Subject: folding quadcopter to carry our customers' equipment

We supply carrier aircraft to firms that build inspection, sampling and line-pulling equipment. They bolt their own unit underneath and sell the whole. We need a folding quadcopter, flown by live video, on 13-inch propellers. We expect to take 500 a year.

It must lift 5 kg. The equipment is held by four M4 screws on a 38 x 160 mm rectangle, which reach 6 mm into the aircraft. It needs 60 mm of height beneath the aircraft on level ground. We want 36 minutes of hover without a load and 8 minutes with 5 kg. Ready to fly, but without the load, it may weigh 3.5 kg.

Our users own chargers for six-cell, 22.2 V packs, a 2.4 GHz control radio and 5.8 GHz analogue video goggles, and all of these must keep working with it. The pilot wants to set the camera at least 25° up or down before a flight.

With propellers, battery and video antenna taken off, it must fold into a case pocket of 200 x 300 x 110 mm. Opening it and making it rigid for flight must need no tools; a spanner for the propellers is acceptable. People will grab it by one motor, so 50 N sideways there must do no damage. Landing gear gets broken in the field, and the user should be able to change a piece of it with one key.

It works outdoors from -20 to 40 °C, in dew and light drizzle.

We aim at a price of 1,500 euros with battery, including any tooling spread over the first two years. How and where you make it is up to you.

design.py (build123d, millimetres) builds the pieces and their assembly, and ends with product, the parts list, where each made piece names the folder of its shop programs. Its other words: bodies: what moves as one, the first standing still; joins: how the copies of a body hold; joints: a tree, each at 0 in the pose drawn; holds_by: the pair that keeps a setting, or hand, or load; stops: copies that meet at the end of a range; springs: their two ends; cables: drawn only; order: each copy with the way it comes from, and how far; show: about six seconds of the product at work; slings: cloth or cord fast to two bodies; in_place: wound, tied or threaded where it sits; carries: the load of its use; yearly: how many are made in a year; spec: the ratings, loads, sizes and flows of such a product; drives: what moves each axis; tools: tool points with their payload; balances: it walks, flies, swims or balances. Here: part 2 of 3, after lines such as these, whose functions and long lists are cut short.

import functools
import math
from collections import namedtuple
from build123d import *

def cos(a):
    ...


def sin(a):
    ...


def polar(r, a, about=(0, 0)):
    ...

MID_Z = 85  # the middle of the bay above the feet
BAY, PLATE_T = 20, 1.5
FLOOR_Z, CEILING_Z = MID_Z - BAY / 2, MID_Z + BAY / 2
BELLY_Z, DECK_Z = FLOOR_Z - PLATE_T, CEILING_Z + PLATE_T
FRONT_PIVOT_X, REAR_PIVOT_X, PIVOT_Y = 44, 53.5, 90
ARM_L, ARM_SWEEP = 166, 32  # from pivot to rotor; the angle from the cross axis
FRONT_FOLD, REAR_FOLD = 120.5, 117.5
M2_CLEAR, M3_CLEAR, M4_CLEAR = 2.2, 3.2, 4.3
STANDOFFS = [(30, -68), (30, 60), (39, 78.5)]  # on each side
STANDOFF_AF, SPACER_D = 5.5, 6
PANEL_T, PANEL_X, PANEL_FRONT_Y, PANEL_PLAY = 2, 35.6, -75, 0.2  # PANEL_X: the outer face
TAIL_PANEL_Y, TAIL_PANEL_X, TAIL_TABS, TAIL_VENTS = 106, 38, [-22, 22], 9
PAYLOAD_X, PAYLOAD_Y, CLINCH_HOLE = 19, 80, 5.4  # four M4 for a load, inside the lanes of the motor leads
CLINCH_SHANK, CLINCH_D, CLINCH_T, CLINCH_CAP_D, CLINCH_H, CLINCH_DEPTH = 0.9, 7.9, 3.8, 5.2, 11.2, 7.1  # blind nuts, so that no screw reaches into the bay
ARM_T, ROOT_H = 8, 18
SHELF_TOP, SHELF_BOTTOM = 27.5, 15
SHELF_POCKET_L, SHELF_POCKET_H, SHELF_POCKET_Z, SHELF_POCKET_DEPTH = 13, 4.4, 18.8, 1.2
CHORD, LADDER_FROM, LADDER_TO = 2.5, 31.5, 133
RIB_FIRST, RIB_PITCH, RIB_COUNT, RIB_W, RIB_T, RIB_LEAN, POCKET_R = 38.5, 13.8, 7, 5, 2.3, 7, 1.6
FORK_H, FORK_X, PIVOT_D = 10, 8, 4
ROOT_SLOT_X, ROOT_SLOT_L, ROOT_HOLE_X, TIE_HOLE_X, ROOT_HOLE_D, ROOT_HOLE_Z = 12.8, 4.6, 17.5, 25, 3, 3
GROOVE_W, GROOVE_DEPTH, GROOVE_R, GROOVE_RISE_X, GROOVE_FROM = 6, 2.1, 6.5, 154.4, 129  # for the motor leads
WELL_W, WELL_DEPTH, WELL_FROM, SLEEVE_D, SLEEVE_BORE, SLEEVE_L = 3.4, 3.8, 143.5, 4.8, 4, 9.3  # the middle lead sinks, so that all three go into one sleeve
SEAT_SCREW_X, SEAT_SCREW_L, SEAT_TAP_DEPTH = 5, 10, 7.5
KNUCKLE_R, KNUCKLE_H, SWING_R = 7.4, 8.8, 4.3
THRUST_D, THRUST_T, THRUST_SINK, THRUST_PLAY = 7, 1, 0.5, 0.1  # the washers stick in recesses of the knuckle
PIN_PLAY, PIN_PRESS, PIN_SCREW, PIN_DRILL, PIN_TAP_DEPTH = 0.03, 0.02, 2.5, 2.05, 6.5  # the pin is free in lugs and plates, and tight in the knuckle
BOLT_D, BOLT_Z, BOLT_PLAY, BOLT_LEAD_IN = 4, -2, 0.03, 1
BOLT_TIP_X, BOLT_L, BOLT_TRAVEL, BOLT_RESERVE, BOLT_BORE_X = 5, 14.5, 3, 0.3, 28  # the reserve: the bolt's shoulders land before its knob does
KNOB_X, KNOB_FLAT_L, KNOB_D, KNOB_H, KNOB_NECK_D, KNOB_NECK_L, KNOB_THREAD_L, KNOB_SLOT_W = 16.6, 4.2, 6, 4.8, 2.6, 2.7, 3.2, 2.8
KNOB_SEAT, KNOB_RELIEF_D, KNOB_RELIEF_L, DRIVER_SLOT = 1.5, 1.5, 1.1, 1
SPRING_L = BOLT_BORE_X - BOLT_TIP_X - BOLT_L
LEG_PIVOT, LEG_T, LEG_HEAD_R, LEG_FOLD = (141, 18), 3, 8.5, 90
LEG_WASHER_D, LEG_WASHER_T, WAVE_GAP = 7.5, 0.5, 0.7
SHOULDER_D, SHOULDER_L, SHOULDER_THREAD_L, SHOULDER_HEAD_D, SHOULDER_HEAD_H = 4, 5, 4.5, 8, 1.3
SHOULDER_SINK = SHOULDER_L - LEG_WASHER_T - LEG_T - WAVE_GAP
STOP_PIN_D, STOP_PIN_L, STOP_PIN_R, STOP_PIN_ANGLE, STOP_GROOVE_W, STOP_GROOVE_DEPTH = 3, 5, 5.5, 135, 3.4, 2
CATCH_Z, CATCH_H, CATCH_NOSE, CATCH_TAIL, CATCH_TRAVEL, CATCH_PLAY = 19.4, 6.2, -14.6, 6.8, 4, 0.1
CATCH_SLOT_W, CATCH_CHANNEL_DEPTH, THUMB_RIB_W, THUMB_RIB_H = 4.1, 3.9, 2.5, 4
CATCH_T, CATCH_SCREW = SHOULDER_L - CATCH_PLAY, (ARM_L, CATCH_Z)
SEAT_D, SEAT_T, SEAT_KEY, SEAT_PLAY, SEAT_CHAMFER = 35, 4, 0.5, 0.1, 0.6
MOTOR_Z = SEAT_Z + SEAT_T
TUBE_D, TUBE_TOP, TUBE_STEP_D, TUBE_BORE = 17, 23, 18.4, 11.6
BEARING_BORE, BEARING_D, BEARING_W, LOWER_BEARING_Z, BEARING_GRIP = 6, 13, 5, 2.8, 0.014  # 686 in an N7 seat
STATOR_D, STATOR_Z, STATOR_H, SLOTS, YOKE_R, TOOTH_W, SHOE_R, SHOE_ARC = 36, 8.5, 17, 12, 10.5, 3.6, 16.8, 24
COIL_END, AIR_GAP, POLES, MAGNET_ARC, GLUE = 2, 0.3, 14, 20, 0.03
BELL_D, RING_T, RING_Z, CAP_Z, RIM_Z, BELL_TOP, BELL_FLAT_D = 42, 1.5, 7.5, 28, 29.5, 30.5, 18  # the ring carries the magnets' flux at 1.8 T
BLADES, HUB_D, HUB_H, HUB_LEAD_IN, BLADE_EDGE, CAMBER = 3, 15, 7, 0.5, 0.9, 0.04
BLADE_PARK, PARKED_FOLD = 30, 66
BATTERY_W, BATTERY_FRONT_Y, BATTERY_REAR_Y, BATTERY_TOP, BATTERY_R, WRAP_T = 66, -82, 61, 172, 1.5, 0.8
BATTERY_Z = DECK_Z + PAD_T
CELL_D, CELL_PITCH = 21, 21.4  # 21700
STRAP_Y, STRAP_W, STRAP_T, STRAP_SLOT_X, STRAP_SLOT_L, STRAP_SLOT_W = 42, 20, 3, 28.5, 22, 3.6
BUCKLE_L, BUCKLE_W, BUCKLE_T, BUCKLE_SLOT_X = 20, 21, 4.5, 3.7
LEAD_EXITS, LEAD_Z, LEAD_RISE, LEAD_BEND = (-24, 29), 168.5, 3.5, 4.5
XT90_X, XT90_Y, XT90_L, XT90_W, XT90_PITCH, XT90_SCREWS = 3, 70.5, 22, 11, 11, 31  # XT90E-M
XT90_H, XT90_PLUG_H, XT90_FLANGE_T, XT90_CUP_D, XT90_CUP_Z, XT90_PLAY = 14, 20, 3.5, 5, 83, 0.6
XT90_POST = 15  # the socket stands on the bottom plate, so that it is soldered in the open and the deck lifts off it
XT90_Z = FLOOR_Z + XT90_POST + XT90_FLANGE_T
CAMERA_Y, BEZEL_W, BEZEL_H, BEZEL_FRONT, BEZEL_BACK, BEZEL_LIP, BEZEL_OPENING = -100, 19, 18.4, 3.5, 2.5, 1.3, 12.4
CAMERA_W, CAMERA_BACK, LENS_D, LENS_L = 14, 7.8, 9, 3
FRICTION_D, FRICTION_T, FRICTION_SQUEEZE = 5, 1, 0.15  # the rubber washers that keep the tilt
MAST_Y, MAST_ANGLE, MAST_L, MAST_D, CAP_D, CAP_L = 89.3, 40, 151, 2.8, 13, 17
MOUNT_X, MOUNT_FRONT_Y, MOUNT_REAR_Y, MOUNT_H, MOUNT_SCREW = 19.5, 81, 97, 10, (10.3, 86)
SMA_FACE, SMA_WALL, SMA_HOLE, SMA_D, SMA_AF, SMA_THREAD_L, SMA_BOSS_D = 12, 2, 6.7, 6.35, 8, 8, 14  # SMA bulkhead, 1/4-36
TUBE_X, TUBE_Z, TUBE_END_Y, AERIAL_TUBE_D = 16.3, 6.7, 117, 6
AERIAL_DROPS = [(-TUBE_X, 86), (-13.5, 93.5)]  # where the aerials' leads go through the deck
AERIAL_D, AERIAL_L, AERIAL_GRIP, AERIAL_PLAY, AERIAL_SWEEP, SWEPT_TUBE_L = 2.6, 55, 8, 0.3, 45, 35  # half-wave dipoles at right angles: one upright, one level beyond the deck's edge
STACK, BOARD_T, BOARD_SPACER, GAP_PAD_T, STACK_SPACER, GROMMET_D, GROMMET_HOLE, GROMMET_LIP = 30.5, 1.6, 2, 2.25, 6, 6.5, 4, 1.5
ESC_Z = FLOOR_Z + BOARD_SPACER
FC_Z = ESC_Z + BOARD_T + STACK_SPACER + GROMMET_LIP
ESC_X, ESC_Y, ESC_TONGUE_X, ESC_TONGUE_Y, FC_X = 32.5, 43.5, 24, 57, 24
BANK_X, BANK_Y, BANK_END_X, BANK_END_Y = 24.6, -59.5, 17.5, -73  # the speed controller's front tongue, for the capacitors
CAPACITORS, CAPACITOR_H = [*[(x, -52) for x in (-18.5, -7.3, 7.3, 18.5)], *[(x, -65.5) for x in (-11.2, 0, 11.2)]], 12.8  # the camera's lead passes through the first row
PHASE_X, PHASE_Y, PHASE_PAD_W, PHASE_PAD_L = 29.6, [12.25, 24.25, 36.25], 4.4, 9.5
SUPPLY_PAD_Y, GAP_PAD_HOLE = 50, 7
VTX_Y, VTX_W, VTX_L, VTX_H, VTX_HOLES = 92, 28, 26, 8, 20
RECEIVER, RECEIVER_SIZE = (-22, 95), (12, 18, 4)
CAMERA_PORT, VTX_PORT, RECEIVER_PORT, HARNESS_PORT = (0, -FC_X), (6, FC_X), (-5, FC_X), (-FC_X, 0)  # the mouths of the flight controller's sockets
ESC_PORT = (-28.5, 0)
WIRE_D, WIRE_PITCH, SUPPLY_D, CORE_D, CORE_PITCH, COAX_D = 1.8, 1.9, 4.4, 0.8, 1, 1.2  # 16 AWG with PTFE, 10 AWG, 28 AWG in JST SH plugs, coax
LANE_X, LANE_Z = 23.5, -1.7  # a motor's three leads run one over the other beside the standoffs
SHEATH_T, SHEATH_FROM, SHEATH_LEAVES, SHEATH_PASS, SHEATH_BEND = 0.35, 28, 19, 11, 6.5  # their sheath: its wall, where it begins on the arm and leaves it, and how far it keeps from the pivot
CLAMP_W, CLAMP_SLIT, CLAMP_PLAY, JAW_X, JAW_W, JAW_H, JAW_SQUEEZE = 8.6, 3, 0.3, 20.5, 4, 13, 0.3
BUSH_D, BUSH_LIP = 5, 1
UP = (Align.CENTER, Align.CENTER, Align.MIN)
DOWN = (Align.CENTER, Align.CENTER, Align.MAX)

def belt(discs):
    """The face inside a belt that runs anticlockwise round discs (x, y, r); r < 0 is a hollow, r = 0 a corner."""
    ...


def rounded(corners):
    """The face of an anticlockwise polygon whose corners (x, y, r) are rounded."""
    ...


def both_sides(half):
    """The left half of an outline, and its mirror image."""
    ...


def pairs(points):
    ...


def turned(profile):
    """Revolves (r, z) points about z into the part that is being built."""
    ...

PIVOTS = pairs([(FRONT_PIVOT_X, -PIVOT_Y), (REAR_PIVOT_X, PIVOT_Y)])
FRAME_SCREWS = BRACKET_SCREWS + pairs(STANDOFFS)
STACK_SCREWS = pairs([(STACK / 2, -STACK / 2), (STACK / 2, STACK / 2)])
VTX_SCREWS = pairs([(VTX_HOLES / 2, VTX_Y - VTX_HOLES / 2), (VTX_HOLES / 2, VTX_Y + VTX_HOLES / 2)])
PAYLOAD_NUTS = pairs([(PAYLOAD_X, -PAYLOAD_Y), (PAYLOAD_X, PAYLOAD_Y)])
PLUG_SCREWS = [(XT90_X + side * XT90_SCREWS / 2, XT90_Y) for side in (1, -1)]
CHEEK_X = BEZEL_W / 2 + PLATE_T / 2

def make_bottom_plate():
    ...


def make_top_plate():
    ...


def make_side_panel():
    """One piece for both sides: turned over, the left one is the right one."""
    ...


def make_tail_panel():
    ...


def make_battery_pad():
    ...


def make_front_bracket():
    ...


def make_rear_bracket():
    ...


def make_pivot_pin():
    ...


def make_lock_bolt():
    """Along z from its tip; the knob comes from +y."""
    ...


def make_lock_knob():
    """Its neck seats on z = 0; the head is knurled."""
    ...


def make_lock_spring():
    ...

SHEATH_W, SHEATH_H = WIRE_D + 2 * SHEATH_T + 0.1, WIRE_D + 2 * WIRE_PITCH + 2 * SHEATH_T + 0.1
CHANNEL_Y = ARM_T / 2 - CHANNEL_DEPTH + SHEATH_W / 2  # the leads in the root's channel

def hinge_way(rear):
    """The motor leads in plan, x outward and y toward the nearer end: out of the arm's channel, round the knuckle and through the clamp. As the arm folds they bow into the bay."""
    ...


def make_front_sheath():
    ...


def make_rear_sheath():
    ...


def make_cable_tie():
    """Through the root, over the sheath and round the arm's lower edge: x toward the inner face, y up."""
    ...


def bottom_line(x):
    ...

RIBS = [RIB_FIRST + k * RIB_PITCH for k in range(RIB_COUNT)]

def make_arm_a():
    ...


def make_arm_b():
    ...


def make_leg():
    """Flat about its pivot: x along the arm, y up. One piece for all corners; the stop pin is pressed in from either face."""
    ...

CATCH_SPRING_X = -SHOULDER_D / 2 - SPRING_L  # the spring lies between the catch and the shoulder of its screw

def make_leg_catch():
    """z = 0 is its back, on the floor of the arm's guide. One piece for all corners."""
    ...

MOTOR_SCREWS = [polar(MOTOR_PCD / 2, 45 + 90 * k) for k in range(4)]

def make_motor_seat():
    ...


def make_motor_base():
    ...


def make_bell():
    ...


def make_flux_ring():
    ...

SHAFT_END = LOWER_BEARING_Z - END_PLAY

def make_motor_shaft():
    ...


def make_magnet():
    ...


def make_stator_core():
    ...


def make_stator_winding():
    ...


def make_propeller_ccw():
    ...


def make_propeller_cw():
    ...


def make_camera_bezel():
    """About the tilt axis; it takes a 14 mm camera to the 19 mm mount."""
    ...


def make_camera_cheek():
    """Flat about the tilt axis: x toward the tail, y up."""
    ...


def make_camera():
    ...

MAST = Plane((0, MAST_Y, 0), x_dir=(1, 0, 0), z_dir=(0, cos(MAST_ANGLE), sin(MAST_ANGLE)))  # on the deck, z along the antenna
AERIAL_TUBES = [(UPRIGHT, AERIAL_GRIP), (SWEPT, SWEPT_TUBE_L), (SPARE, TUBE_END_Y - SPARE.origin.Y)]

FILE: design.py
def make_antenna_mount():
    with BuildPart() as mount:
        with BuildSketch():
            with Locations((0, (MOUNT_FRONT_Y + MOUNT_REAR_Y) / 2)):
                RectangleRounded(2 * MOUNT_X, MOUNT_REAR_Y - MOUNT_FRONT_Y, 2)
        extrude(amount=MOUNT_H)
        with BuildSketch(MAST.offset(SMA_FACE)):
            Circle(SMA_BOSS_D / 2)
        extrude(amount=-SMA_FACE + 2)
        for tube, length in AERIAL_TUBES:
            with Locations(tube.location):
                Cylinder(AERIAL_TUBE_D / 2, length, align=UP)
        with BuildSketch(MAST.offset(SMA_FACE)):  # room for the nut
            Circle(SMA_BOSS_D / 2 - 0.5)
        extrude(amount=10, mode=Mode.SUBTRACT)
        with BuildSketch(MAST.offset(SMA_FACE - SMA_WALL)):  # the socket's hexagon can't turn in here
            RegularPolygon((SMA_AF + 0.3) / 2, 6, major_radius=False, rotation=30)
        extrude(amount=-20, mode=Mode.SUBTRACT)
        with BuildSketch(MAST):
            Circle(SMA_HOLE / 2)
        extrude(amount=SMA_FACE, mode=Mode.SUBTRACT)
        for tube, length in AERIAL_TUBES:
            with Locations(tube.location):
                Cylinder((AERIAL_D + AERIAL_PLAY) / 2, length, align=UP, mode=Mode.SUBTRACT)
        with BuildSketch():  # the aerials' leads come up here
            with Locations(*AERIAL_DROPS):
                Circle(AERIAL_D / 2 + AERIAL_PLAY)
        extrude(amount=TUBE_Z + AERIAL_D / 2 + AERIAL_PLAY, mode=Mode.SUBTRACT)
        with Locations(*pairs([MOUNT_SCREW])):  # pilots for the screws
            Cylinder(2.4 / 2, MOUNT_H - 1.2, align=UP, mode=Mode.SUBTRACT)
        split(bisect_by=Plane.XY)
    return mount.part


def make_antenna_socket():
    """z = 0 is the face that bears inside the mount."""
    with BuildPart() as socket:
        with BuildSketch():
            RegularPolygon(SMA_AF / 2, 6, major_radius=False, rotation=30)
        extrude(amount=-2.5)
        Cylinder(2, 10, align=DOWN)
        Cylinder(SMA_D / 2, SMA_WALL + SMA_THREAD_L, align=UP)
    return socket.part


def make_antenna_nut():
    return nut(SMA_D, SMA_AF, 1.8)


ANTENNA_FOOT = SMA_FACE + 3.5


def make_antenna():
    """z = 0 is the mouth of its plug."""
    top, bore = MAST_L - ANTENNA_FOOT, SMA_FACE + SMA_THREAD_L - ANTENNA_FOOT
    with BuildPart() as antenna:
        turned([(SMA_D / 2, 0), (4, 0), (4, bore + 1.5), (2.2, bore + 2.5), (2.2, bore + 8), (MAST_D / 2, bore + 10), (MAST_D / 2, top - CAP_L - 2), (2.5, top - CAP_L), (CAP_D / 2, top - CAP_L), (CAP_D / 2, top), (0, top), (0, bore), (SMA_D / 2, bore)])
        fillet([e for e in antenna.edges().filter_by(GeomType.CIRCLE) if e.radius > CAP_D / 2 - 0.1], 1.8)
    return antenna.part


def make_aerial():
    with BuildPart() as aerial:
        Cylinder(AERIAL_D / 2, AERIAL_L, align=UP)
    return aerial.part


# ================================================================ battery
BATTERY_L, BATTERY_Y, BATTERY_H = BATTERY_REAR_Y - BATTERY_FRONT_Y, (BATTERY_REAR_Y + BATTERY_FRONT_Y) / 2, BATTERY_TOP - BATTERY_Z


def make_battery_cover():
    with BuildPart() as cover:
        Box(BATTERY_W, BATTERY_L, BATTERY_H, align=UP)
        fillet(cover.edges(), BATTERY_R)
        with Locations((0, 0, WRAP_T)):
            Box(BATTERY_W - 2 * WRAP_T, BATTERY_L - 2 * WRAP_T, BATTERY_H - 2 * WRAP_T, align=UP, mode=Mode.SUBTRACT)
        with Locations(*[(x, BATTERY_L / 2, LEAD_Z - BATTERY_Z) for x in LEAD_EXITS]):  # the leads come out here
            Cylinder(SUPPLY_D / 2, 4 * WRAP_T, rotation=(90, 0, 0), mode=Mode.SUBTRACT)
    return cover.part


def make_battery_cells():
    room, middle = BATTERY_L - 2 * WRAP_T, WRAP_T + CELL_PITCH + CELL_D / 2
    with BuildPart() as cells:
        with BuildSketch(Plane.XZ):
            with Locations((0, middle)):
                with GridLocations(CELL_PITCH, CELL_PITCH, 3, 3):
                    Circle(CELL_D / 2)
        extrude(amount=room / 2 - 0.3, both=True)
        with Locations(*[(0, k * (room - 0.3) / 2, middle) for k in (-1, 0, 1)]):
            Box(3 * CELL_PITCH, 0.3, 3 * CELL_PITCH - 1)
        with Locations((0, 0, middle + 1.5 * CELL_PITCH - 1)):
            Box(2 * CELL_PITCH, room, 3, align=UP)
    return cells.part


PLUG_Z = XT90_Z + XT90_H


def make_battery_plug():
    """The pack's two 10 AWG leads and their XT90-S plug, in the battery's coordinates."""
    y, back, low, top = XT90_Y - BATTERY_Y, BATTERY_L / 2, PLUG_Z - BATTERY_Z, LEAD_Z - BATTERY_Z
    with BuildPart() as plug:
        with BuildSketch(Plane.XY.offset(low)):
            with Locations((XT90_X, y)):
                RectangleRounded(XT90_L, XT90_W, 2)
        extrude(amount=XT90_PLUG_H)
        with BuildSketch(Plane.XY.offset(low)):
            with Locations((XT90_X, y)):
                RectangleRounded(XT90_L - 2.6, XT90_W - 2.6, 1)
        extrude(amount=-9)
        for side, x in zip((-1, 1), LEAD_EXITS):
            pin = XT90_X + side * XT90_PITCH / 2
            with BuildLine() as way:
                FilletPolyline((x, back - 6, top), (x, back + 1, top), (x, y, top + LEAD_RISE), (pin, y, top + LEAD_RISE), (pin, y, low + XT90_PLUG_H - 1), radius=LEAD_BEND)
            with BuildSketch(Plane((x, back - 6, top), z_dir=(0, 1, 0))):
                Circle(SUPPLY_D / 2)
            sweep(path=way.wire())
    return plug.part


def make_battery_socket():
    """XT90E-M; z = 0 is the upper face of its flange."""
    with BuildPart() as socket:
        with BuildSketch():
            SlotCenterToCenter(XT90_SCREWS, XT90_W + 2)
            with Locations(*pairs([(XT90_SCREWS / 2, 0)])):
                Circle(3 / 2, mode=Mode.SUBTRACT)
        extrude(amount=-XT90_FLANGE_T)
        with BuildSketch():
            RectangleRounded(XT90_L, XT90_W, 1.5)
        extrude(amount=XT90_H)
        with BuildSketch(Plane.XY.offset(XT90_H)):
            RectangleRounded(XT90_L - 2.6, XT90_W - 2.6, 1)
        extrude(amount=-9, mode=Mode.SUBTRACT)
        with Locations(*pairs([(XT90_PITCH / 2, 0)])):
            Cylinder(XT90_CUP_D / 2, XT90_Z - XT90_CUP_Z + XT90_CUP_D / 2, align=DOWN)
    return socket.part


def make_strap():
    """Over the battery, in under its edges, through the slots and across under the top plate."""
    x, slot, t = BATTERY_W / 2, STRAP_SLOT_X - STRAP_T / 2, STRAP_T
    outer = rounded(both_sides([(slot + t, CEILING_Z - t, 2), (slot + t, BATTERY_Z - t, 0), (x + t, BATTERY_Z - t, 2), (x + t, BATTERY_TOP + t, 2)]))
    inner = rounded(both_sides([(slot, CEILING_Z, 0), (slot, BATTERY_Z, 0), (x, BATTERY_Z, 1), (x, BATTERY_TOP, 1)]))
    with BuildPart() as strap:
        extrude(Plane.XZ * (outer - inner), STRAP_W / 2, both=True)
        with BuildSketch(Plane.XY.offset(BATTERY_TOP + t)):  # the buckle
            RectangleRounded(BUCKLE_L, BUCKLE_W, 1.5)
            with Locations(*pairs([(BUCKLE_SLOT_X, 0)])):
                RectangleRounded(3, 12, 0.8, mode=Mode.SUBTRACT)
        extrude(amount=BUCKLE_T)
    return strap.part


# ================================================================ boards and radio
ESC_CORNERS = both_sides([(BANK_END_X, BANK_END_Y, 2), (BANK_END_X, BANK_Y, 1.5), (BANK_X, BANK_Y, 2), (BANK_X, -ESC_Y, 1.5), (ESC_X, -ESC_Y, 2), (ESC_X, ESC_Y, 2), (ESC_TONGUE_X, ESC_Y, 1.5), (ESC_TONGUE_X, ESC_TONGUE_Y, 2)])
FC_CORNERS = both_sides([(FC_X, -FC_X, 3), (FC_X, FC_X, 3)])


def make_board(corners, hole, thickness=BOARD_T):
    with BuildPart() as board:
        extrude(rounded(corners), thickness)
        with Locations(*STACK_SCREWS):
            Cylinder(hole / 2, thickness, align=UP, mode=Mode.SUBTRACT)
    return board.part


def make_speed_controller():
    return make_board(ESC_CORNERS, M3_CLEAR)


def make_flight_controller():
    return make_board(FC_CORNERS, GROMMET_HOLE)


def make_thermal_pad():
    """It fills the whole gap under the speed controller."""
    return make_board(ESC_CORNERS, GAP_PAD_HOLE, GAP_PAD_T)


def make_lead_clamp():
    """It slips over a standoff, leans on the side panel and pinches the sheath of a motor's leads, so that the hinge can't pull at their solder."""
    x, gap = STANDOFFS[0][0], SHEATH_W - JAW_SQUEEZE
    with BuildPart() as clamp:
        with BuildSketch():
            add(rounded([(u, v, 1) for u, v in ((-CLAMP_W / 2, -CLAMP_W / 2), (PANEL_X - PANEL_T - x, -CLAMP_W / 2), (PANEL_X - PANEL_T - x, CLAMP_W / 2), (-CLAMP_W / 2, CLAMP_W / 2))]))
            RegularPolygon((STANDOFF_AF + CLAMP_PLAY) / 2, 6, major_radius=False, rotation=30, mode=Mode.SUBTRACT)
            Rectangle(CLAMP_W, CLAMP_SLIT + CLAMP_PLAY, align=(Align.MIN, Align.CENTER), mode=Mode.SUBTRACT)
        extrude(amount=BAY - CLAMP_PLAY)
        with Locations((JAW_X - x, 0, 0)):
            Box(x - JAW_X - CLAMP_W / 2, JAW_W, JAW_H, align=(Align.MIN, Align.CENTER, Align.MIN))
        with BuildSketch(Plane.XZ):
            add(belt([(LANE_X - x, BAY / 2 + LANE_Z - (SHEATH_H - gap) / 2, gap / 2), (LANE_X - x, JAW_H, gap / 2)]))
            with Locations((LANE_X - x, JAW_H)):  # lead-in
                RegularPolygon(gap / 2 + 0.6, 4)
        extrude(amount=JAW_W / 2, both=True, mode=Mode.SUBTRACT)
    return clamp.part


def make_aerial_bush():
    """z = 0 is the underside of the top plate."""
    bore, neck = COAX_D / 2, M3_CLEAR / 2 + 0.05
    with BuildPart() as bush:
        turned([(bore, -BUSH_LIP), (BUSH_D / 2, -BUSH_LIP), (BUSH_D / 2, 0), (neck, 0), (neck, PLATE_T), (bore, PLATE_T)])
    return bush.part


def make_grommet():
    r, neck = GROMMET_D / 2, GROMMET_HOLE / 2
    with BuildPart() as grommet:
        turned([(1.5, -GROMMET_LIP), (r, -GROMMET_LIP), (r, 0), (neck, 0), (neck, BOARD_T), (r, BOARD_T), (r, BOARD_T + GROMMET_LIP), (1.5, BOARD_T + GROMMET_LIP)])
    return grommet.part


def make_video_transmitter():
    with BuildPart() as case:
        with BuildSketch():
            RectangleRounded(VTX_W, VTX_L, 3)
            with GridLocations(VTX_HOLES, VTX_HOLES, 2, 2):
                Circle(3 / 2, mode=Mode.SUBTRACT)
        extrude(amount=VTX_H)
        with Locations((0, 3, VTX_H)):  # fins
            with GridLocations(2.6, 0, 6, 1):
                Box(1.4, VTX_L - 6, 2.5, align=DOWN, mode=Mode.SUBTRACT)
    return case.part


def make_receiver():
    with BuildPart() as receiver:
        Box(*RECEIVER_SIZE, align=UP)
        fillet(receiver.edges().filter_by(Axis.Y), 1)
    return receiver.part


# ================================================================ standard parts
def ring(d, bore, h):
    with BuildPart() as part:
        Cylinder(d / 2, h, align=UP)
        Cylinder(bore / 2, h, align=UP, mode=Mode.SUBTRACT)
    return part.part


def shank(d, length, z):
    return [(0, -length), (0.4 * d, -length), (d / 2, 0.1 * d - length), (d / 2, z)]


def hexagon_socket(across, top, depth):
    extrude(Face(Wire.make_polygon([(*polar(across / 2 / cos(30), 60 * k), top) for k in range(6)])), depth, dir=(0, 0, -1), mode=Mode.SUBTRACT)


def button_screw(d, length):
    """ISO 7380."""
    r, k = 0.95 * d, 0.55 * d
    outline = shank(d, length, 0) + [(r, 0), (r, 0.15 * k)]
    head = [Edge.make_three_point_arc(outline[-1], (0.75 * r, 0.66 * k), (0.43 * r, k)), *Wire.make_polygon([(0.43 * r, k), (0, k), *outline], close=False).edges()]
    with BuildPart() as screw:
        revolve(Plane.XZ * Face(Wire(head)), Axis.Z)
        hexagon_socket(0.5 * d + 0.5, k, 0.6 * k)
    return screw.part


def countersunk_screw(d, length):
    """ISO 10642."""
    with BuildPart() as screw:
        turned(shank(d, length, -0.62 * d) + [(1.12 * d, 0), (0, 0)])
        hexagon_socket(0.5 * d + 0.5, 0, 0.4 * d)
    return screw.part


def pan_screw(d, length, head, k):
    with BuildPart() as screw:
        turned(shank(d, length, 0) + [(head / 2, 0), (head / 2, k), (0, k)])
        fillet(screw.edges().group_by(Axis.Z)[-1], 0.5 * k)
        with Locations((0, 0, k)):
            with PolarLocations(0, 2, angular_range=180):
                Box(0.5 * head, 0.13 * head, 0.55 * k, align=DOWN, mode=Mode.SUBTRACT)
    return screw.part


def nut(d, across, h, collar=0):
    with BuildPart() as part:
        with BuildSketch():
            RegularPolygon(across / 2, 6, major_radius=False)
        extrude(amount=h)
        if collar:  # the nylon insert's collar
            with Locations((0, 0, h)):
                Cone(0.47 * across, 0.4 * across, collar, align=UP)
        Cylinder(d / 2, h + collar, align=UP, mode=Mode.SUBTRACT)
    return part.part


def make_clinch_nut():
    with BuildPart() as part:
        turned([(2, -CLINCH_SHANK), (CLINCH_HOLE / 2, -CLINCH_SHANK), (CLINCH_HOLE / 2, 0), (CLINCH_D / 2, 0), (CLINCH_D / 2, CLINCH_T), (CLINCH_CAP_D / 2, CLINCH_T), (CLINCH_CAP_D / 2, CLINCH_H - 0.6),
                (CLINCH_CAP_D / 2 - 0.6, CLINCH_H), (0, CLINCH_H), (0, CLINCH_DEPTH + 2), (2, CLINCH_DEPTH + 1)])
    return part.part


def make_leg_screw():
    """z = 0 is the end of the shoulder."""
    with BuildPart() as screw:
        turned(shank(3, SHOULDER_THREAD_L, 0) + [(SHOULDER_D / 2 - 0.02, 0), (SHOULDER_D / 2 - 0.02, SHOULDER_L), (SHOULDER_HEAD_D / 2, SHOULDER_L), (SHOULDER_HEAD_D / 2, SHOULDER_L + SHOULDER_HEAD_H - 0.4),
                                                 (SHOULDER_HEAD_D / 2 - 0.4, SHOULDER_L + SHOULDER_HEAD_H), (0, SHOULDER_L + SHOULDER_HEAD_H)])
        hexagon_socket(2, SHOULDER_L + SHOULDER_HEAD_H, 1.5)
    return screw.part


def make_stop_pin():
    with BuildPart() as pin:
        Cylinder(STOP_PIN_D / 2, STOP_PIN_L, align=UP)
        chamfer(pin.edges().filter_by(GeomType.CIRCLE), 0.2)
        Cylinder(0.3 * STOP_PIN_D, STOP_PIN_L, align=UP, mode=Mode.SUBTRACT)
        Box(STOP_PIN_D, 0.2, STOP_PIN_L, align=(Align.MIN, Align.CENTER, Align.MIN), mode=Mode.SUBTRACT)
    return pin.part


# ================================================================ where things stand
Corner = namedtuple("Corner", "name n sx sy hand fold arm blade")


def corner(name, n, sx, sy):
    """hand: 1 where the arm folds, and the propeller turns, anticlockwise as seen from above."""
    pivot = (sx * (REAR_PIVOT_X if sy > 0 else FRONT_PIVOT_X), sy * PIVOT_Y, MID_Z)
    heading = math.degrees(math.atan2(sy * sin(ARM_SWEEP), sx * cos(ARM_SWEEP)))
    return Corner(name, n, sx, sy, -sx * sy, REAR_FOLD if sy > 0 else FRONT_FOLD, Location(pivot, (0, 0, heading)), 90 - sx * BLADE_PARK - heading)


CORNERS = [corner("front left", 1, 1, -1), corner("front right", 2, -1, -1), corner("rear left", 3, 1, 1), corner("rear right", 4, -1, 1)]
FLIP = Rot(180, 0, 0)


def at(c, x, y, z):
    """A place on an arm; y counts toward its inner face."""
    return c.arm * Pos(x, c.hand * y, z)


def facing(c, y, side=1, where=LEG_PIVOT):
    """A place on an arm with z pointing out of its inner face (side = 1) or its outer face."""
    return at(c, where[0], y, where[1]) * Rot(-90 * c.hand * side, 0, 0)


def motor(c, z=0):
    return at(c, ARM_L, 0, MOTOR_Z + z)


def bracket_place(c):
    return Pos(c.arm.position) * Rot(0 if c.sy > 0 else 180, 0 if c.sx > 0 else 180, 0)


def leg_place(c):
    return at(c, LEG_PIVOT[0], LEG_Y + LEG_T / 2, LEG_PIVOT[1]) * Rot(90, 0, 0) * Pos(0, 0, -LEG_T / 2)


def along_bolt(c, x):
    return at(c, x, 0, BOLT_Z) * Rot(0, 90, 0) * Rot(0, 0, 90 + 90 * c.hand)


def on_shelf(c, y, x=0):
    """A place on the leg's catch, x from its screw."""
    return facing(c, y, 1, (CATCH_SCREW[0] + x, CATCH_Z))


def sheath_place(c):
    return Pos(0, 0, MID_Z + LANE_Z) * Rot(0 if c.sy > 0 else 180, 0 if c.sx > 0 else 180, 0)


def point(place):
    return [round(v, 4) for v in place.position]


def way(c, x, y, z):
    """A direction on an arm."""
    return [round(v, 6) for v in at(c, x, y, z).position - c.arm.position]


LEG_Y, CATCH_Y = ARM_T / 2 + LEG_WASHER_T, ARM_T / 2 - SHELF_POCKET_DEPTH
CAMERA_PLACE = Pos(0, CAMERA_Y, MID_Z)
BATTERY_PLACE = Pos(0, BATTERY_Y, BATTERY_Z)
MAST_PLACE = Pos(0, 0, DECK_Z) * MAST.location
WASHER_T, PROP_WASHER_T, WAVE_T = 0.5, 1.6, 0.5
GROOVE_Y, WELL_Y = WIRE_PITCH / 2 + 0.1 - ARM_T / 2, WELL_DEPTH - WIRE_PITCH / 2 - 0.2 - ARM_T / 2  # the leads in groove and well

if __name__ == "__main__":
    arms, propellers = {1: make_arm_a(), -1: make_arm_b()}, {1: make_propeller_ccw(), -1: make_propeller_cw()}
    front_bracket, rear_bracket, side_panel, cheek, leg = make_front_bracket(), make_rear_bracket(), make_side_panel(), make_camera_cheek(), make_leg()
    pivot_pin, lock_bolt, lock_knob, lock_spring, leg_screw, stop_pin = make_pivot_pin(), make_lock_bolt(), make_lock_knob(), make_lock_spring(), make_leg_screw(), make_stop_pin()
    seat, base, core, winding, bell, flux_ring, shaft, magnet = make_motor_seat(), make_motor_base(), make_stator_core(), make_stator_winding(), make_bell(), make_flux_ring(), make_motor_shaft(), make_magnet()
    inner_ring, outer_ring, washer, standoff = ring(8.2, BEARING_BORE, BEARING_W), ring(BEARING_D, 8.6, BEARING_W), ring(7, 3.2, WASHER_T), nut(3, STANDOFF_AF, BAY)
    thrust_washer, wave_washer, pivot_washer, pivot_screw = ring(THRUST_D, PIVOT_D + 0.2, THRUST_T), ring(9, 4.3, WAVE_T), ring(6, 2.7, WASHER_T), button_screw(PIN_SCREW, 6)
    m3x6, m3x20, m4x8, seat_screw, camera_screw, mount_screw = button_screw(3, 6), button_screw(3, 20), button_screw(4, 8), countersunk_screw(3, SEAT_SCREW_L), pan_screw(2, 8, 4, 1.6), pan_screw(2.9, 9.5, 5.5, 2.4)
    propeller_nut, stack_nut, grommet, strap, aerial = nut(6, 10, 5.2, 1.8), nut(3, 5.5, 2.4, 1.6), make_grommet(), make_strap(), make_aerial()
    board_spacer, stack_spacer, socket_post = ring(SPACER_D, M3_CLEAR, BOARD_SPACER), ring(SPACER_D, 3, STACK_SPACER), ring(SPACER_D, M3_CLEAR, XT90_POST)
    leg_catch, leg_washer, front_sheath, rear_sheath, cable_tie = make_leg_catch(), ring(LEG_WASHER_D, SHOULDER_D + 0.2, LEG_WASHER_T), make_front_sheath(), make_rear_sheath(), make_cable_tie()
    bearing_places = [motor(c, z) for c in CORNERS for z in (LOWER_BEARING_Z, TUBE_TOP - BEARING_W)]
    pin_ends = [Pos(x, y, BELLY_Z) * FLIP for x, y in PIVOTS] + [Pos(x, y, DECK_Z) for x, y in PIVOTS]
    lead_clamp, aerial_bush, sleeve = make_lead_clamp(), make_aerial_bush(), ring(SLEEVE_D, SLEEVE_BORE, SLEEVE_L)
    clinch_nut, propeller_washer = make_clinch_nut(), ring(12, 6.4, PROP_WASHER_T)
    camera_washer, tilt_ends = ring(FRICTION_D, M2_CLEAR, FRICTION_T), [CAMERA_PLACE * Pos(side * (BEZEL_W / 2 + PLATE_T), 0, 0) * Rot(0, side * 90, 0) for side in (1, -1)]
    assembly = Compound(children=[
        Pos(0, 0, BELLY_Z) * make_bottom_plate(),  # Bottom plate-1
        Pos(0, 0, CEILING_Z) * make_top_plate(),  # Top plate-1
        *[Pos(x, y, FLOOR_Z) * clinch_nut for x, y in PAYLOAD_NUTS],  # Payload nut
        *[Pos(0, 0, MID_Z) * Rot(0, turn, 0) * side_panel for turn in (0, 180)],  # Side panel
        Pos(0, TAIL_PANEL_Y, MID_Z) * Rot(-90, 0, 0) * make_tail_panel(),  # Tail panel-1
        *[Pos(x, y, FLOOR_Z) * Rot(0, 0, 30) * standoff for x, y in pairs(STANDOFFS)],  # Standoff
        *[Pos(x, y, FLOOR_Z) * Rot(0, 0, 180 * (x < 0)) * lead_clamp for x, y in pairs(STANDOFFS[:2])],  # Lead clamp
        *[Pos(x, y, BELLY_Z) * FLIP * m3x6 for x, y in FRAME_SCREWS],  # Frame screw, thread lock
        *[Pos(x, y, DECK_Z) * m3x6 for x, y in FRAME_SCREWS],  # Frame screw, thread lock
        *[bracket_place(c) * front_bracket for c in CORNERS[:2]],  # Front hinge bracket
        *[bracket_place(c) * rear_bracket for c in CORNERS[2:]],  # Rear hinge bracket
        *[c.arm * pivot_pin for c in CORNERS],  # Pivot pin
        *[at(c, 0, 0, z) * thrust_washer for c in CORNERS for z in (THRUST_SINK - KNUCKLE_H / 2 - THRUST_T, KNUCKLE_H / 2 - THRUST_SINK)],  # Thrust washer
        *[place * pivot_washer for place in pin_ends],  # Pivot washer
        *[place * Pos(0, 0, WASHER_T) * pivot_screw for place in pin_ends],  # Pivot screw, thread lock
        *[c.arm * arms[1] for c in CORNERS if c.hand > 0],  # Arm A
        *[c.arm * arms[-1] for c in CORNERS if c.hand < 0],  # Arm B
        *[along_bolt(c, BOLT_TIP_X) * lock_bolt for c in CORNERS],  # Lock bolt
        *[place * lock_spring for c in CORNERS for place in (along_bolt(c, BOLT_TIP_X + BOLT_L), on_shelf(c, CATCH_Y + CATCH_CHANNEL_DEPTH / 2, CATCH_SPRING_X) * Rot(0, 90, 0))],  # Lock spring
        *[facing(c, -KNOB_SEAT, -1, (KNOB_X, BOLT_Z)) * lock_knob for c in CORNERS],  # Lock knob
        *[leg_place(c) * leg for c in CORNERS],  # Leg
        *[facing(c, LEG_Y + LEG_T - STOP_PIN_L, 1, polar(STOP_PIN_R, STOP_PIN_ANGLE, LEG_PIVOT)) * stop_pin for c in CORNERS],  # Leg stop pin
        *[facing(c, ARM_T / 2) * leg_washer for c in CORNERS],  # Leg washer
        *[facing(c, LEG_Y + LEG_T) * wave_washer for c in CORNERS],  # Wave washer
        *[facing(c, ARM_T / 2 - SHOULDER_SINK) * leg_screw for c in CORNERS],  # Leg screw, thread lock
        *[on_shelf(c, CATCH_Y) * leg_catch for c in CORNERS],  # Leg catch
        *[on_shelf(c, CATCH_Y) * leg_screw for c in CORNERS],  # Catch screw, thread lock

        *[sheath_place(c) * front_sheath for c in CORNERS[:2]],  # Front hinge sheath
        *[sheath_place(c) * rear_sheath for c in CORNERS[2:]],  # Rear hinge sheath
        *[at(c, TIE_HOLE_X, 0, 0) * Rot(90, 90 * c.hand, 0) * cable_tie for c in CORNERS],  # Cable tie
        *[motor(c, -SEAT_T) * seat for c in CORNERS],  # Motor seat
        *[at(c, GROOVE_RISE_X, (2 * GROOVE_Y + WELL_Y) / 3, SHELF_TOP) * sleeve for c in CORNERS],  # Lead sleeve
        *[motor(c) * Pos(x, 0, -0.04) * seat_screw for c in CORNERS for x in (-SEAT_SCREW_X, SEAT_SCREW_X)],  # Seat screw, thread lock
        *[motor(c, -SEAT_T) * Pos(x, y, 0) * FLIP * m4x8 for c in CORNERS for x, y in MOTOR_SCREWS],  # Motor screw, thread lock
        *[motor(c) * base for c in CORNERS],  # Motor base
        *[motor(c) * core for c in CORNERS],  # Motor stator
        *[motor(c) * winding for c in CORNERS],  # Motor winding
        *[place * outer_ring for place in bearing_places],  # Bearing outer ring
        *[place * inner_ring for place in bearing_places],  # Bearing inner ring
        *[motor(c) * shaft for c in CORNERS],  # Motor shaft
        *[motor(c) * bell for c in CORNERS],  # Rotor bell
        *[motor(c) * flux_ring for c in CORNERS],  # Rotor flux ring
        *[motor(c) * Rot(0, 0, 360 * k / POLES) * magnet for c in CORNERS for k in range(POLES)],  # Rotor magnet
        *[motor(c, SHAFT_END) * FLIP * washer for c in CORNERS],  # Shaft washer
        *[motor(c, SHAFT_END - WASHER_T) * FLIP * m3x6 for c in CORNERS],  # Shaft screw, thread lock
        *[motor(c, BELL_TOP) * Rot(0, 0, c.blade) * propellers[1] for c in CORNERS if c.hand > 0],  # Propeller CCW
        *[motor(c, BELL_TOP) * Rot(0, 0, c.blade) * propellers[-1] for c in CORNERS if c.hand < 0],  # Propeller CW
        *[motor(c, BELL_TOP + HUB_H) * propeller_washer for c in CORNERS],  # Propeller washer
        *[motor(c, BELL_TOP + HUB_H + PROP_WASHER_T) * propeller_nut for c in CORNERS],  # Propeller nut
        CAMERA_PLACE * make_camera_bezel(),  # Camera bezel-1
        CAMERA_PLACE * make_camera(),  # Camera-1
        *[CAMERA_PLACE * Pos(x - PLATE_T / 2, 0, 0) * Plane.YZ.location * cheek for x in (CHEEK_X, -CHEEK_X)],  # Camera cheek
        *[place * camera_washer for place in tilt_ends],  # Camera friction washer
        *[place * Pos(0, 0, FRICTION_T - FRICTION_SQUEEZE) * camera_screw for place in tilt_ends],  # Camera screw, nylon patch
        Pos(0, 0, FLOOR_Z) * make_thermal_pad(),  # Thermal pad-1
        Pos(0, 0, ESC_Z) * make_speed_controller(),  # Speed controller-1
        Pos(0, 0, FC_Z) * make_flight_controller(),  # Flight controller-1
        *[Pos(x, y, BELLY_Z) * FLIP * m3x20 for x, y in STACK_SCREWS],  # Stack screw, thread lock
        *[Pos(x, y, FLOOR_Z) * board_spacer for x, y in STACK_SCREWS],  # Board spacer
        *[Pos(x, y, ESC_Z + BOARD_T) * stack_spacer for x, y in STACK_SCREWS],  # Stack spacer
        *[Pos(x, y, FC_Z) * grommet for x, y in STACK_SCREWS],  # Grommet
        *[Pos(x, y, FC_Z + BOARD_T + GROMMET_LIP) * stack_nut for x, y in STACK_SCREWS],  # Stack nut
        Pos(0, VTX_Y, FLOOR_Z) * make_video_transmitter(),  # Video transmitter-1
        *[Pos(x, y, BELLY_Z) * FLIP * m3x6 for x, y in VTX_SCREWS],  # Transmitter screw, thread lock
        Pos(*RECEIVER, FLOOR_Z) * make_receiver(),  # Receiver-1
        Pos(0, 0, DECK_Z) * make_antenna_mount(),  # Antenna mount-1
        *[Pos(x, y, CEILING_Z) * FLIP * mount_screw for x, y in pairs([MOUNT_SCREW])],  # Mount screw
        MAST_PLACE * Pos(0, 0, SMA_FACE - SMA_WALL) * make_antenna_socket(),  # Antenna socket-1
        MAST_PLACE * Pos(0, 0, SMA_FACE) * make_antenna_nut(),  # Antenna nut-1
        MAST_PLACE * Pos(0, 0, ANTENNA_FOOT) * make_antenna(),  # Video antenna-1
        *[Pos(0, 0, DECK_Z) * tube.offset(length - AERIAL_GRIP).location * aerial for tube, length in AERIAL_TUBES[:2]],  # Receiver aerial
        *[Pos(x, y, CEILING_Z) * aerial_bush for x, y in AERIAL_DROPS],  # Aerial bush
        Pos(XT90_X, XT90_Y, XT90_Z) * make_battery_socket(),  # Supply socket-1
        *[Pos(x, y, FLOOR_Z) * socket_post for x, y in PLUG_SCREWS],  # Socket post
        *[Pos(x, y, BELLY_Z) * FLIP * m3x20 for x, y in PLUG_SCREWS],  # Socket screw, nylon patch
        Pos(0, BATTERY_Y, DECK_Z) * make_battery_pad(),  # Grip pad-1
        BATTERY_PLACE * make_battery_cover(),  # Battery cover-1
        BATTERY_PLACE * make_battery_cells(),  # Battery cells-1
        BATTERY_PLACE * make_battery_plug(),  # Battery plug-1
        *[Pos(0, y, 0) * strap for y in (-STRAP_Y, STRAP_Y)],  # Strap
    ])


# ================================================================ wiring
def run(body, points, radius, place=Location(), first=None):
    """A cable's points and directions along straight runs through points, with bends of that radius between them."""
    points = [(place * Pos(*p)).position for p in points]
    ways = [(b - a).normalized() for a, b in zip(points, points[1:])]
    spots = [(points[0], ways[0])]
    for p, before, after in zip(points[1:], ways, ways[1:]):
        r, half = first if first and len(spots) == 1 else radius, before.get_angle(after) / 2
        back, middle = r * sin(half) / cos(half), [(p + (after - before).normalized() * r * (1 / cos(half) - 1), (before + after).normalized())] if half > 20 else []
        spots += [(p - before * back, before), *middle, (p + after * back, after)]
    spots.append((points[-1], ways[-1]))
    spots = [s for k, s in enumerate(spots) if k in (0, len(spots) - 1) or min((s[0] - t[0]).length for t in (spots[k - 1], spots[-1])) > 0.5]
    return [[body, [round(v, 2) for v in p], [round(v, 3) for v in d]] for p, d in spots]


def phase_lead(c, k):
    """From the winding down through base and seat, along groove, ladder and root, round the hinge in the sheath, and onto its pad on top of the controller."""
    step, r = WIRE_PITCH * (k - 1), WIRE_D / 2 + 0.05
    rise_y, floor = WELL_Y if k == 1 else GROOVE_Y, lambda x, up: bottom_line(x) + CHORD + up
    rise, middle, swerve = GROOVE_RISE_X - step / 2, GROOVE_W / 2 + 0.3 + step, RIB_T + r + WIRE_PITCH - ARM_T / 2
    weave = [(x + u, (swerve if n % 2 else -swerve) - step, floor(x + u, r + 0.1)) for n, x in enumerate(RIBS[1:-1], 1) for u in (-RIB_W / 2 - 1, RIB_W / 2 + 1)]  # side by side on the lower chord, round the ribs
    root_z = LANE_Z + step
    on_arm = [(rise, rise_y, MOTOR_Z + STATOR_Z - COIL_END + 0.2), (rise, rise_y, floor(rise, middle)), *[(x, GROOVE_Y, floor(x, middle)) for x in [WELL_FROM] * (k == 1) + [LADDER_TO - 1]],
              (RIBS[-1] + 1, -swerve - 0.8 * step - 0.4, floor(RIBS[-1] + 1, r + 0.1 + 1.2 * k)), *weave[::-1],
              (RIBS[0] + 2, WIRE_PITCH - swerve - 0.5 - 0.5 * k, root_z), (RIBS[0] - 2.5, WIRE_PITCH - swerve - 0.1, root_z), (SHEATH_FROM + 2, CHANNEL_Y, root_z), (TIE_HOLE_X - 2, CHANNEL_Y, root_z)]
    z, pad_y, pad_z, plan = MID_Z + root_z, PHASE_Y[2 - k], ESC_Z + BOARD_T + WIRE_D / 2 - 0.1, hinge_way(c.sy > 0)
    in_body = [*[(x, y, z) for x, y in plan[:-1]], (LANE_X, plan[-1][1] - 3, z), (PHASE_X, plan[-1][1] - 11, z), *[(PHASE_X, pad_y + 10, z)] * (k > 0 or c.sy < 0), (PHASE_X, pad_y + 3, pad_z), (PHASE_X, pad_y - 1, pad_z)]
    through = run(c.name + " arm", [(u, c.hand * v, w) for u, v, w in on_arm], 3.1 * WIRE_D, c.arm, GROOVE_R - step / 2) + run("frame", [(c.sx * u, c.sy * v, w) for u, v, w in in_body], SHEATH_BEND)[1:]
    for spot in through:  # up to the knuckle the leads go with the arm
        if abs(spot[1][0]) > abs(c.arm.position.X) + 10:
            spot[0] = c.name + " arm"
    return {"d": WIRE_D, "finish": "black rubber", "through": through}


def lead(d, colour, points):
    return {"d": d, "finish": colour + " rubber", "through": run("frame", points, 3.1 * d)}


def cores(colours, points, across=(1, 0, 0)):
    """The cores of a lead, side by side as in its plug."""
    return [lead(CORE_D, colour, [tuple(Vector(p) + Vector(across) * CORE_PITCH * (k - (len(colours) - 1) / 2)) for p in points]) for k, colour in enumerate(colours)]


def fixed_leads():
    esc, fc, pins = ESC_Z + BOARD_T, FC_Z + BOARD_T + 1.5, [XT90_X + side * XT90_PITCH / 2 for side in (-1, 1)]
    supply = [lead(SUPPLY_D, colour, [(x, XT90_Y - 2, XT90_CUP_Z), (x, XT90_Y - 6, XT90_CUP_Z), (x, SUPPLY_PAD_Y + 4, esc + SUPPLY_D / 2), (x, SUPPLY_PAD_Y, esc + SUPPLY_D / 2)]) for x, colour in zip(pins, ("red", "black"))]
    harness = cores(("red", "black", "yellow", "green", *["white"] * 4), [(*HARNESS_PORT, fc), (*ESC_PORT, fc), (*ESC_PORT, esc + 0.1)], (0, -1, 0))  # both sockets have pin 1 toward the tail
    over = esc + CAPACITOR_H + 1.5
    camera = cores(("red", "black", "yellow"), [(0, -80, MID_Z + 0.5), (0, -73, over), (0, -59, over), (0, -54, fc), (*CAMERA_PORT, fc)])
    for k, core in enumerate(camera):
        core["through"][:0] = run("camera", [((k - 1) * CORE_PITCH, CAMERA_Y + CAMERA_BACK + y, MID_Z) for y in (0, 3)], 0)
    video = cores(("white", "black", "yellow", "black", "red"), [(*VTX_PORT, fc), (VTX_PORT[0], 34, fc), (XT90_X, 50, fc - 1), (XT90_X, 58, fc - 2), (XT90_X, 66, FLOOR_Z + 3.5), (XT90_X, VTX_Y - VTX_L / 2, FLOOR_Z + 3.5)])
    rx, vtx = FLOOR_Z + RECEIVER_SIZE[2], FLOOR_Z + VTX_H
    radio = cores(("green", "white", "black", "red"), [(*RECEIVER_PORT, fc), (RECEIVER_PORT[0], 34, fc), (-7.25, 46, fc), (-7.25, 60, fc - 2), (-7.25, 74, vtx + 2), (-16, 88, vtx + 1), (RECEIVER[0] - 1, 97, vtx + 1), (RECEIVER[0] - 1, 97, rx)])
    # each coax lies in a loop, 80 to 110 long: it is plugged in with the deck lying behind the tail, and lets the deck be lifted again
    tail, bend = (MAST_PLACE * Pos(0, 0, SMA_FACE - SMA_WALL - 10)).position, (MAST_PLACE * Pos(0, 0, -11)).position
    coax = lead(COAX_D, "black", [tuple(tail), tuple(bend), (12, bend.Y, bend.Z - 1), (12, 103, vtx + 4), (-6, 103, vtx + 2), (-6, 83.5, vtx + 3), (4, 83.5, vtx + 4), (4, 83.5, vtx)])
    (x0, y0), (x1, y1), under = *AERIAL_DROPS, CEILING_Z - BUSH_LIP - 4
    seats = [tuple(tube.offset(length - AERIAL_GRIP).origin + (0, 0, DECK_Z)) for tube, length in AERIAL_TUBES[:2]]
    aerials = [lead(COAX_D, "black", [seats[0], (x0, y0, under), (8, y0 + 1, under), (8, 99, under - 1.5), (-9, 99, under - 2.5), (RECEIVER[0] + 4, 101, vtx + 3), (RECEIVER[0] + 4, 101, rx)]),
               lead(COAX_D, "black", [seats[1], (x1, y1, DECK_Z + TUBE_Z), (x1, y1, under), (3, y1, under + 1.5), (3, 104, under + 1), (RECEIVER[0] - 5, 104, under), (RECEIVER[0] - 5, 90, vtx + 3), (RECEIVER[0] - 5, 90, rx)])]
    return [*supply, *harness, *camera, *video, *radio, coax, *aerials]


# ================================================================ product
def made(folder, material, finish, *threads, **more):
    return {"folder": folder, "material": material, "finish": finish, **({"threads": list(threads)} if threads else {}), **more}


def bought(name, material, finish, grams, *threads, **more):
    return {"bought": name, "material": material, "finish": finish, "grams": grams, **({"threads": list(threads)} if threads else {}), **more}


def thread(d, start, end, male=False, pitch=None):
    return {"male": male, "d": d, "pitch": pitch or {2: 0.4, 3: 0.5, 4: 0.7, 6: 1}[d], "from": list(start), "to": list(end)}


def copies(name, first, count=1):
    return [f"{name}-{first + k}" for k in range(count)]


def of(c, name, count=1):
    """A corner's copies of a piece."""
    return copies(name, (c.n - 1) * count + 1, count)


def one(c, name):
    """A corner's copy of a piece; handed pieces go by the diagonals."""
    if name in ("Arm", "Propeller"):
        return f"{name} {({'Arm': ('B', 'A'), 'Propeller': ('CW', 'CCW')})[name][c.hand > 0]}-{1 + (c.sy > 0)}"
    if name in ("Bracket", "Sheath"):
        return f"{'Rear' if c.sy > 0 else 'Front'} hinge {name.lower()}-{1 + (c.sx < 0)}"
    return f"{name}-{c.n}"


def put(names, source=(0, 0, 1), travel=30):
    return {"put": [names] if isinstance(names, str) else names, "from": list(source), "travel": travel}


BELOW, LOCK, PATCH = (0, 0, -1), ", thread lock", ", nylon patch"  # the patch where the thread is in a plastic case
BLACK, ALLOY, HARD_ALLOY, HARD_STEEL = "black anodised", "aluminium 6061-T6", "aluminium 7075-T6", "stainless steel 420"
PACK = "lithium-ion battery pack 6S3P 21700, 22.2 V 12 Ah, 135 A, 180 A peak, with fusible links, thermistor, balance protection and XT90-S plug"
STATOR = "wound brushless motor stator 3617, 12 slots, 600 KV, 47 A, 80 A peak, sensorless"
SHEATH = "glass-braid silicone sleeving 4 x 0.35, 200 C, cut to length"
SMA_PITCH, NUT_OFF = 0.706, 360 * 11
PROPELLERS_OFF = {c.name + joint: value for c in CORNERS for joint, value in ((" nut off", NUT_OFF), (" blades off", 40 + 15 * c.n))}  # lifted clear of the battery and of each other before the arms fold


def corner_bodies(c):
    return {c.name + " arm": [one(c, "Arm"), *[one(c, n) for n in ("Leg washer", "Wave washer", "Leg screw" + LOCK, "Catch screw" + LOCK, "Sheath", "Cable tie", "Motor seat", "Lead sleeve", "Motor base", "Motor stator", "Motor winding")],
                              *of(c, "Lock spring", 2), *of(c, "Seat screw" + LOCK, 2), *of(c, "Motor screw" + LOCK, 4), *of(c, "Bearing outer ring", 2)],
            c.name + " bolt": [one(c, "Lock bolt"), one(c, "Lock knob")],
            c.name + " leg": [one(c, "Leg"), one(c, "Leg stop pin")],
            c.name + " catch": [one(c, "Leg catch")],
            c.name + " rotor": [*[one(c, n) for n in ("Motor shaft", "Rotor bell", "Rotor flux ring", "Shaft washer", "Shaft screw" + LOCK)], *of(c, "Rotor magnet", POLES), *of(c, "Bearing inner ring", 2)],
            c.name + " blades": [one(c, "Propeller")],
            c.name + " nut": [one(c, "Propeller nut"), one(c, "Propeller washer")]}


def corner_joints(c):
    arm = c.name + " arm"
    # each propeller turns the way its arm folds, so the motor's reaction keeps the arm on its open stop and the lock's play doesn't chatter
    return [{"name": c.name + " fold", "type": "hinge", "on": "frame", "moves": arm, "at": point(c.arm), "axis": [0, 0, c.hand], "range": [0, c.fold], "after": {**PROPELLERS_OFF, c.name + " lock": BOLT_TRAVEL}, "holds_by": [one(c, "Lock bolt"), one(c, "Bracket")]},
            {"name": c.name + " lock", "type": "slide", "on": arm, "moves": c.name + " bolt", "at": point(along_bolt(c, KNOB_X)), "axis": way(c, 1, 0, 0), "range": [0, BOLT_TRAVEL]},
            {"name": c.name + " leg catch", "type": "slide", "on": arm, "moves": c.name + " catch", "at": point(on_shelf(c, CATCH_Y + CATCH_T / 2)), "axis": way(c, 1, 0, 0), "range": [0, CATCH_TRAVEL]},
            # the catch locks the open leg; folded, the wave washer's friction carries it
            {"name": c.name + " leg fold", "type": "hinge", "on": arm, "moves": c.name + " leg", "at": point(facing(c, LEG_Y + LEG_T / 2)), "axis": way(c, 0, c.hand, 0), "range": [0, LEG_FOLD], "after": {c.name + " leg catch": CATCH_TRAVEL},
             "holds_by": [one(c, "Leg catch"), one(c, "Leg")], "lifted": True},
            {"name": c.name + " propeller", "type": "hinge", "on": arm, "moves": c.name + " rotor", "at": point(motor(c, STATOR_Z + STATOR_H / 2)), "axis": [0, 0, c.hand]},
            {"name": c.name + " nut off", "type": "screw", "on": c.name + " rotor", "moves": c.name + " nut", "at": point(motor(c, BELL_TOP + HUB_H)), "axis": [0, 0, 1], "pitch": 1, "range": [0, NUT_OFF], "comes_out": True},
            # in use the nut clamps the hub on the bell's serrations; slide and hand are only for taking it off
            {"name": c.name + " blades off", "type": "slide", "on": c.name + " rotor", "moves": c.name + " blades", "at": point(motor(c, BELL_TOP)), "axis": [0, 0, 1], "range": [0, PROPELLERS_OFF[c.name + " blades off"]], "comes_out": True,
             "after": {c.name + " nut off": NUT_OFF}, "holds_by": "hand"}]


def corner_stops(c):
    return [{"joint": c.name + joint, "at": end, "between": [one(c, a), one(c, b)]} for joint, end, a, b in (
        (" fold", 0, "Arm", "Bracket"), (" fold", c.fold, "Arm", "Bracket"), (" lock", 0, "Lock bolt", "Bracket"), (" lock", BOLT_TRAVEL, "Lock knob", "Arm"),
        (" leg fold", 0, "Leg", "Motor seat"), (" leg fold", LEG_FOLD, "Leg stop pin", "Arm"), (" leg catch", 0, "Leg catch", "Catch screw" + LOCK), (" leg catch", CATCH_TRAVEL, "Leg catch", "Catch screw" + LOCK))]


def corner_springs(c):
    (bolt, catch), arm, y = of(c, "Lock spring", 2), c.name + " arm", CATCH_Y + CATCH_CHANNEL_DEPTH / 2
    return [{"copy": bolt, "from": [c.name + " bolt", point(along_bolt(c, BOLT_TIP_X + BOLT_L))], "to": [arm, point(along_bolt(c, BOLT_BORE_X))]},
            {"copy": catch, "from": [c.name + " catch", point(on_shelf(c, y, CATCH_SPRING_X))], "to": [arm, point(on_shelf(c, y, CATCH_SPRING_X + SPRING_L))]}]


def corner_joins(c):
    return [[one(c, "Motor stator"), one(c, "Motor base"), "glue"], [one(c, "Motor shaft"), one(c, "Rotor bell"), "press"], [one(c, "Rotor flux ring"), one(c, "Rotor bell"), "press"], [one(c, "Leg stop pin"), one(c, "Leg"), "press"],
            [one(c, "Pivot pin"), one(c, "Bracket"), "press"], *[[w, one(c, "Bracket"), "glue"] for w in of(c, "Thrust washer", 2)], [one(c, "Cable tie"), one(c, "Arm"), "tie"],
            *[[m, one(c, "Rotor flux ring"), "glue"] for m in of(c, "Rotor magnet", POLES)], *[[b, one(c, "Motor base"), "press"] for b in of(c, "Bearing outer ring", 2)],
            *[[b, one(c, "Motor shaft"), "press"] for b in of(c, "Bearing inner ring", 2)]]  # the shaft is a push fit, kept by its collar and end screw


def corner_steps(c):
    inward, inner, outer = way(c, -1, 0, 0), way(c, 0, 1, 0), way(c, 0, -1, 0)
    bearings, washers = [list(b) for b in zip(of(c, "Bearing outer ring", 2), of(c, "Bearing inner ring", 2))], of(c, "Thrust washer", 2)
    group = lambda name, *steps: {"group": f"{c.name} {name}", "steps": list(steps)}
    first, whole = lambda name: {"put": [one(c, name)]}, lambda name: f"@{c.name} {name}"
    springs = of(c, "Lock spring", 2)
    # once its magnets have set, each rotor is balanced on its shaft to G6.3, with putty inside the spigot
    return [group("bell", first("Rotor bell"), put(one(c, "Motor shaft"), BELOW), put(one(c, "Rotor flux ring"), BELOW), put(of(c, "Rotor magnet", POLES), BELOW)),
            # the shaft enters the upper bearing against a tubular anvil that comes up through the empty lower seat; the lower bearing follows, on a mandrel that bears on both its rings
            group("motor", first("Motor base"), put(bearings[1]), put([one(c, "Motor stator"), one(c, "Motor winding")]), put(whole("bell")), put(bearings[0], BELOW), put(one(c, "Shaft washer"), BELOW), put(one(c, "Shaft screw" + LOCK), BELOW)),
            group("blade", first("Leg"), put(one(c, "Leg stop pin"), outer)),
            group("latch", first("Leg catch"), put(one(c, "Catch screw" + LOCK), inner), put(springs[1], outer)),
            group("knuckle", first("Bracket"), put(washers[0], BELOW), put(washers[1])),
            group("module", first("Arm"), put(springs[0], inward, 40), put(one(c, "Lock bolt"), inward), put(one(c, "Lock knob"), outer), put(one(c, "Motor seat")), put(of(c, "Seat screw" + LOCK, 2)),
                  put(one(c, "Lead sleeve")), put(whole("motor")), put(of(c, "Motor screw" + LOCK, 4), BELOW), put(one(c, "Leg washer"), inner), put(whole("blade"), inner), put(one(c, "Wave washer"), inner), put(one(c, "Leg screw" + LOCK), inner),
                  put(whole("latch"), inner), put(whole("knuckle"), inward), put(one(c, "Pivot pin")))]


def each(function):
    return [item for c in CORNERS for item in function(c)]


def all_corners(joint, value):
    return {c.name + joint: value for c in CORNERS}


SCREWS_A_SIDE = len(FRAME_SCREWS)
DARK = {"finish": "blackened steel"}

product = {
    "name": "Folding FPV quadcopter drone, 13 inch",
    "yearly": 500,
    "balances": True,
    "pieces": {
        "Bottom plate": made("bottom_plate", ALLOY, BLACK),
        "Top plate": made("top_plate", ALLOY, BLACK),
        "Side panel": made("side_panel", "ASA", "black plastic"),
        "Tail panel": made("tail_panel", "ASA", "black plastic"),
        "Front hinge bracket": made("front_bracket", HARD_ALLOY, BLACK),
        "Rear hinge bracket": made("rear_bracket", HARD_ALLOY, BLACK),
        "Pivot pin": made("pivot_pin", HARD_STEEL, "stainless steel"),
        "Arm A": made("arm_a", HARD_ALLOY, BLACK),
        "Arm B": made("arm_b", HARD_ALLOY, BLACK),
        "Lock bolt": made("lock_bolt", HARD_STEEL, "stainless steel", thread(2, (0, -BOLT_D / 2, KNOB_X - BOLT_TIP_X), (0, KNOB_SEAT, KNOB_X - BOLT_TIP_X))),
        "Lock knob": made("lock_knob", "stainless steel 303", "blackened steel", thread(2, (0, 0, -KNOB_THREAD_L), (0, 0, -KNOB_RELIEF_L), True)),  # set with thread lock
        "Lock spring": made("lock_spring", "stainless steel 304", "stainless steel"),
        "Leg": made("leg", ALLOY, BLACK),
        "Leg catch": made("leg_catch", HARD_ALLOY, BLACK),
        "Motor seat": made("motor_seat", ALLOY, "#f07818 anodised"),
        "Motor base": made("motor_base", HARD_ALLOY, BLACK),
        "Motor shaft": made("motor_shaft", HARD_STEEL, "stainless steel"),
        "Rotor bell": made("rotor_bell", HARD_ALLOY, BLACK),
        "Rotor flux ring": made("flux_ring", "free-cutting steel 11SMnPb30", "blackened steel"),  # black zinc
        "Propeller CCW": made("propeller_ccw", "PA6-GF30", "black plastic"),
        "Propeller CW": made("propeller_cw", "PA6-GF30", "black plastic"),
        "Camera bezel": made("camera_bezel", "PA12", "#f07818 plastic"),
        "Camera cheek": made("camera_cheek", ALLOY, BLACK),
        "Antenna mount": made("antenna_mount", "PA12", "black plastic"),
        "Lead clamp": made("lead_clamp", "PA12", "black plastic"),
        "Grip pad": made("grip_pad", "rubber EPDM", "black rubber"),
        "Thermal pad": made("thermal_pad", "silicone", "grey rubber"),  # a very soft, ceramic-filled gap pad of 3 W/m K
        "Speed controller": made("speed_controller", "FR4", "green plastic"),
        "Flight controller": made("flight_controller", "FR4", "green plastic"),
        "Motor stator": bought(STATOR, "electrical steel", "dark green paint", 64),
        "Motor winding": bought(STATOR, "copper", "copper", 38),
        "Rotor magnet": bought("arc magnet NdFeB N52H, R19.5 x R18.3 x 17, 20 degrees", "neodymium", "nickel", 1),
        "Bearing outer ring": {"bought": "BEARING 686"},
        "Bearing inner ring": {"bought": "BEARING 686"},
        "Payload nut": bought("blind self-clinching nut M4, closed end, for a 5.4 mm hole", "steel", "blackened steel", 1.6, thread(4, (0, 0, -CLINCH_SHANK), (0, 0, CLINCH_DEPTH))),
        "Lead sleeve": bought("silicone sleeving 4 x 0.4, cut to length", "silicone", "black rubber", 0.06),
        "Front hinge sheath": bought(SHEATH, "silicone", "black rubber", 0.6),
        "Rear hinge sheath": bought(SHEATH, "silicone", "black rubber", 0.8),
        "Cable tie": bought("black cable tie 2.5 x 100, stabilised against sunlight and heat, 80 N", "PA6", "black plastic", 0.2, flexible=True),
        "Standoff": bought("hexagon standoff M3 x 20, female-female, 5.5 across flats, aluminium", "aluminium", BLACK, 1.1, thread(3, (0, 0, 0), (0, 0, BAY))),
        "Socket post": bought("aluminium round spacer M3 x 15, plain, outside 6", "aluminium", BLACK, 0.8),
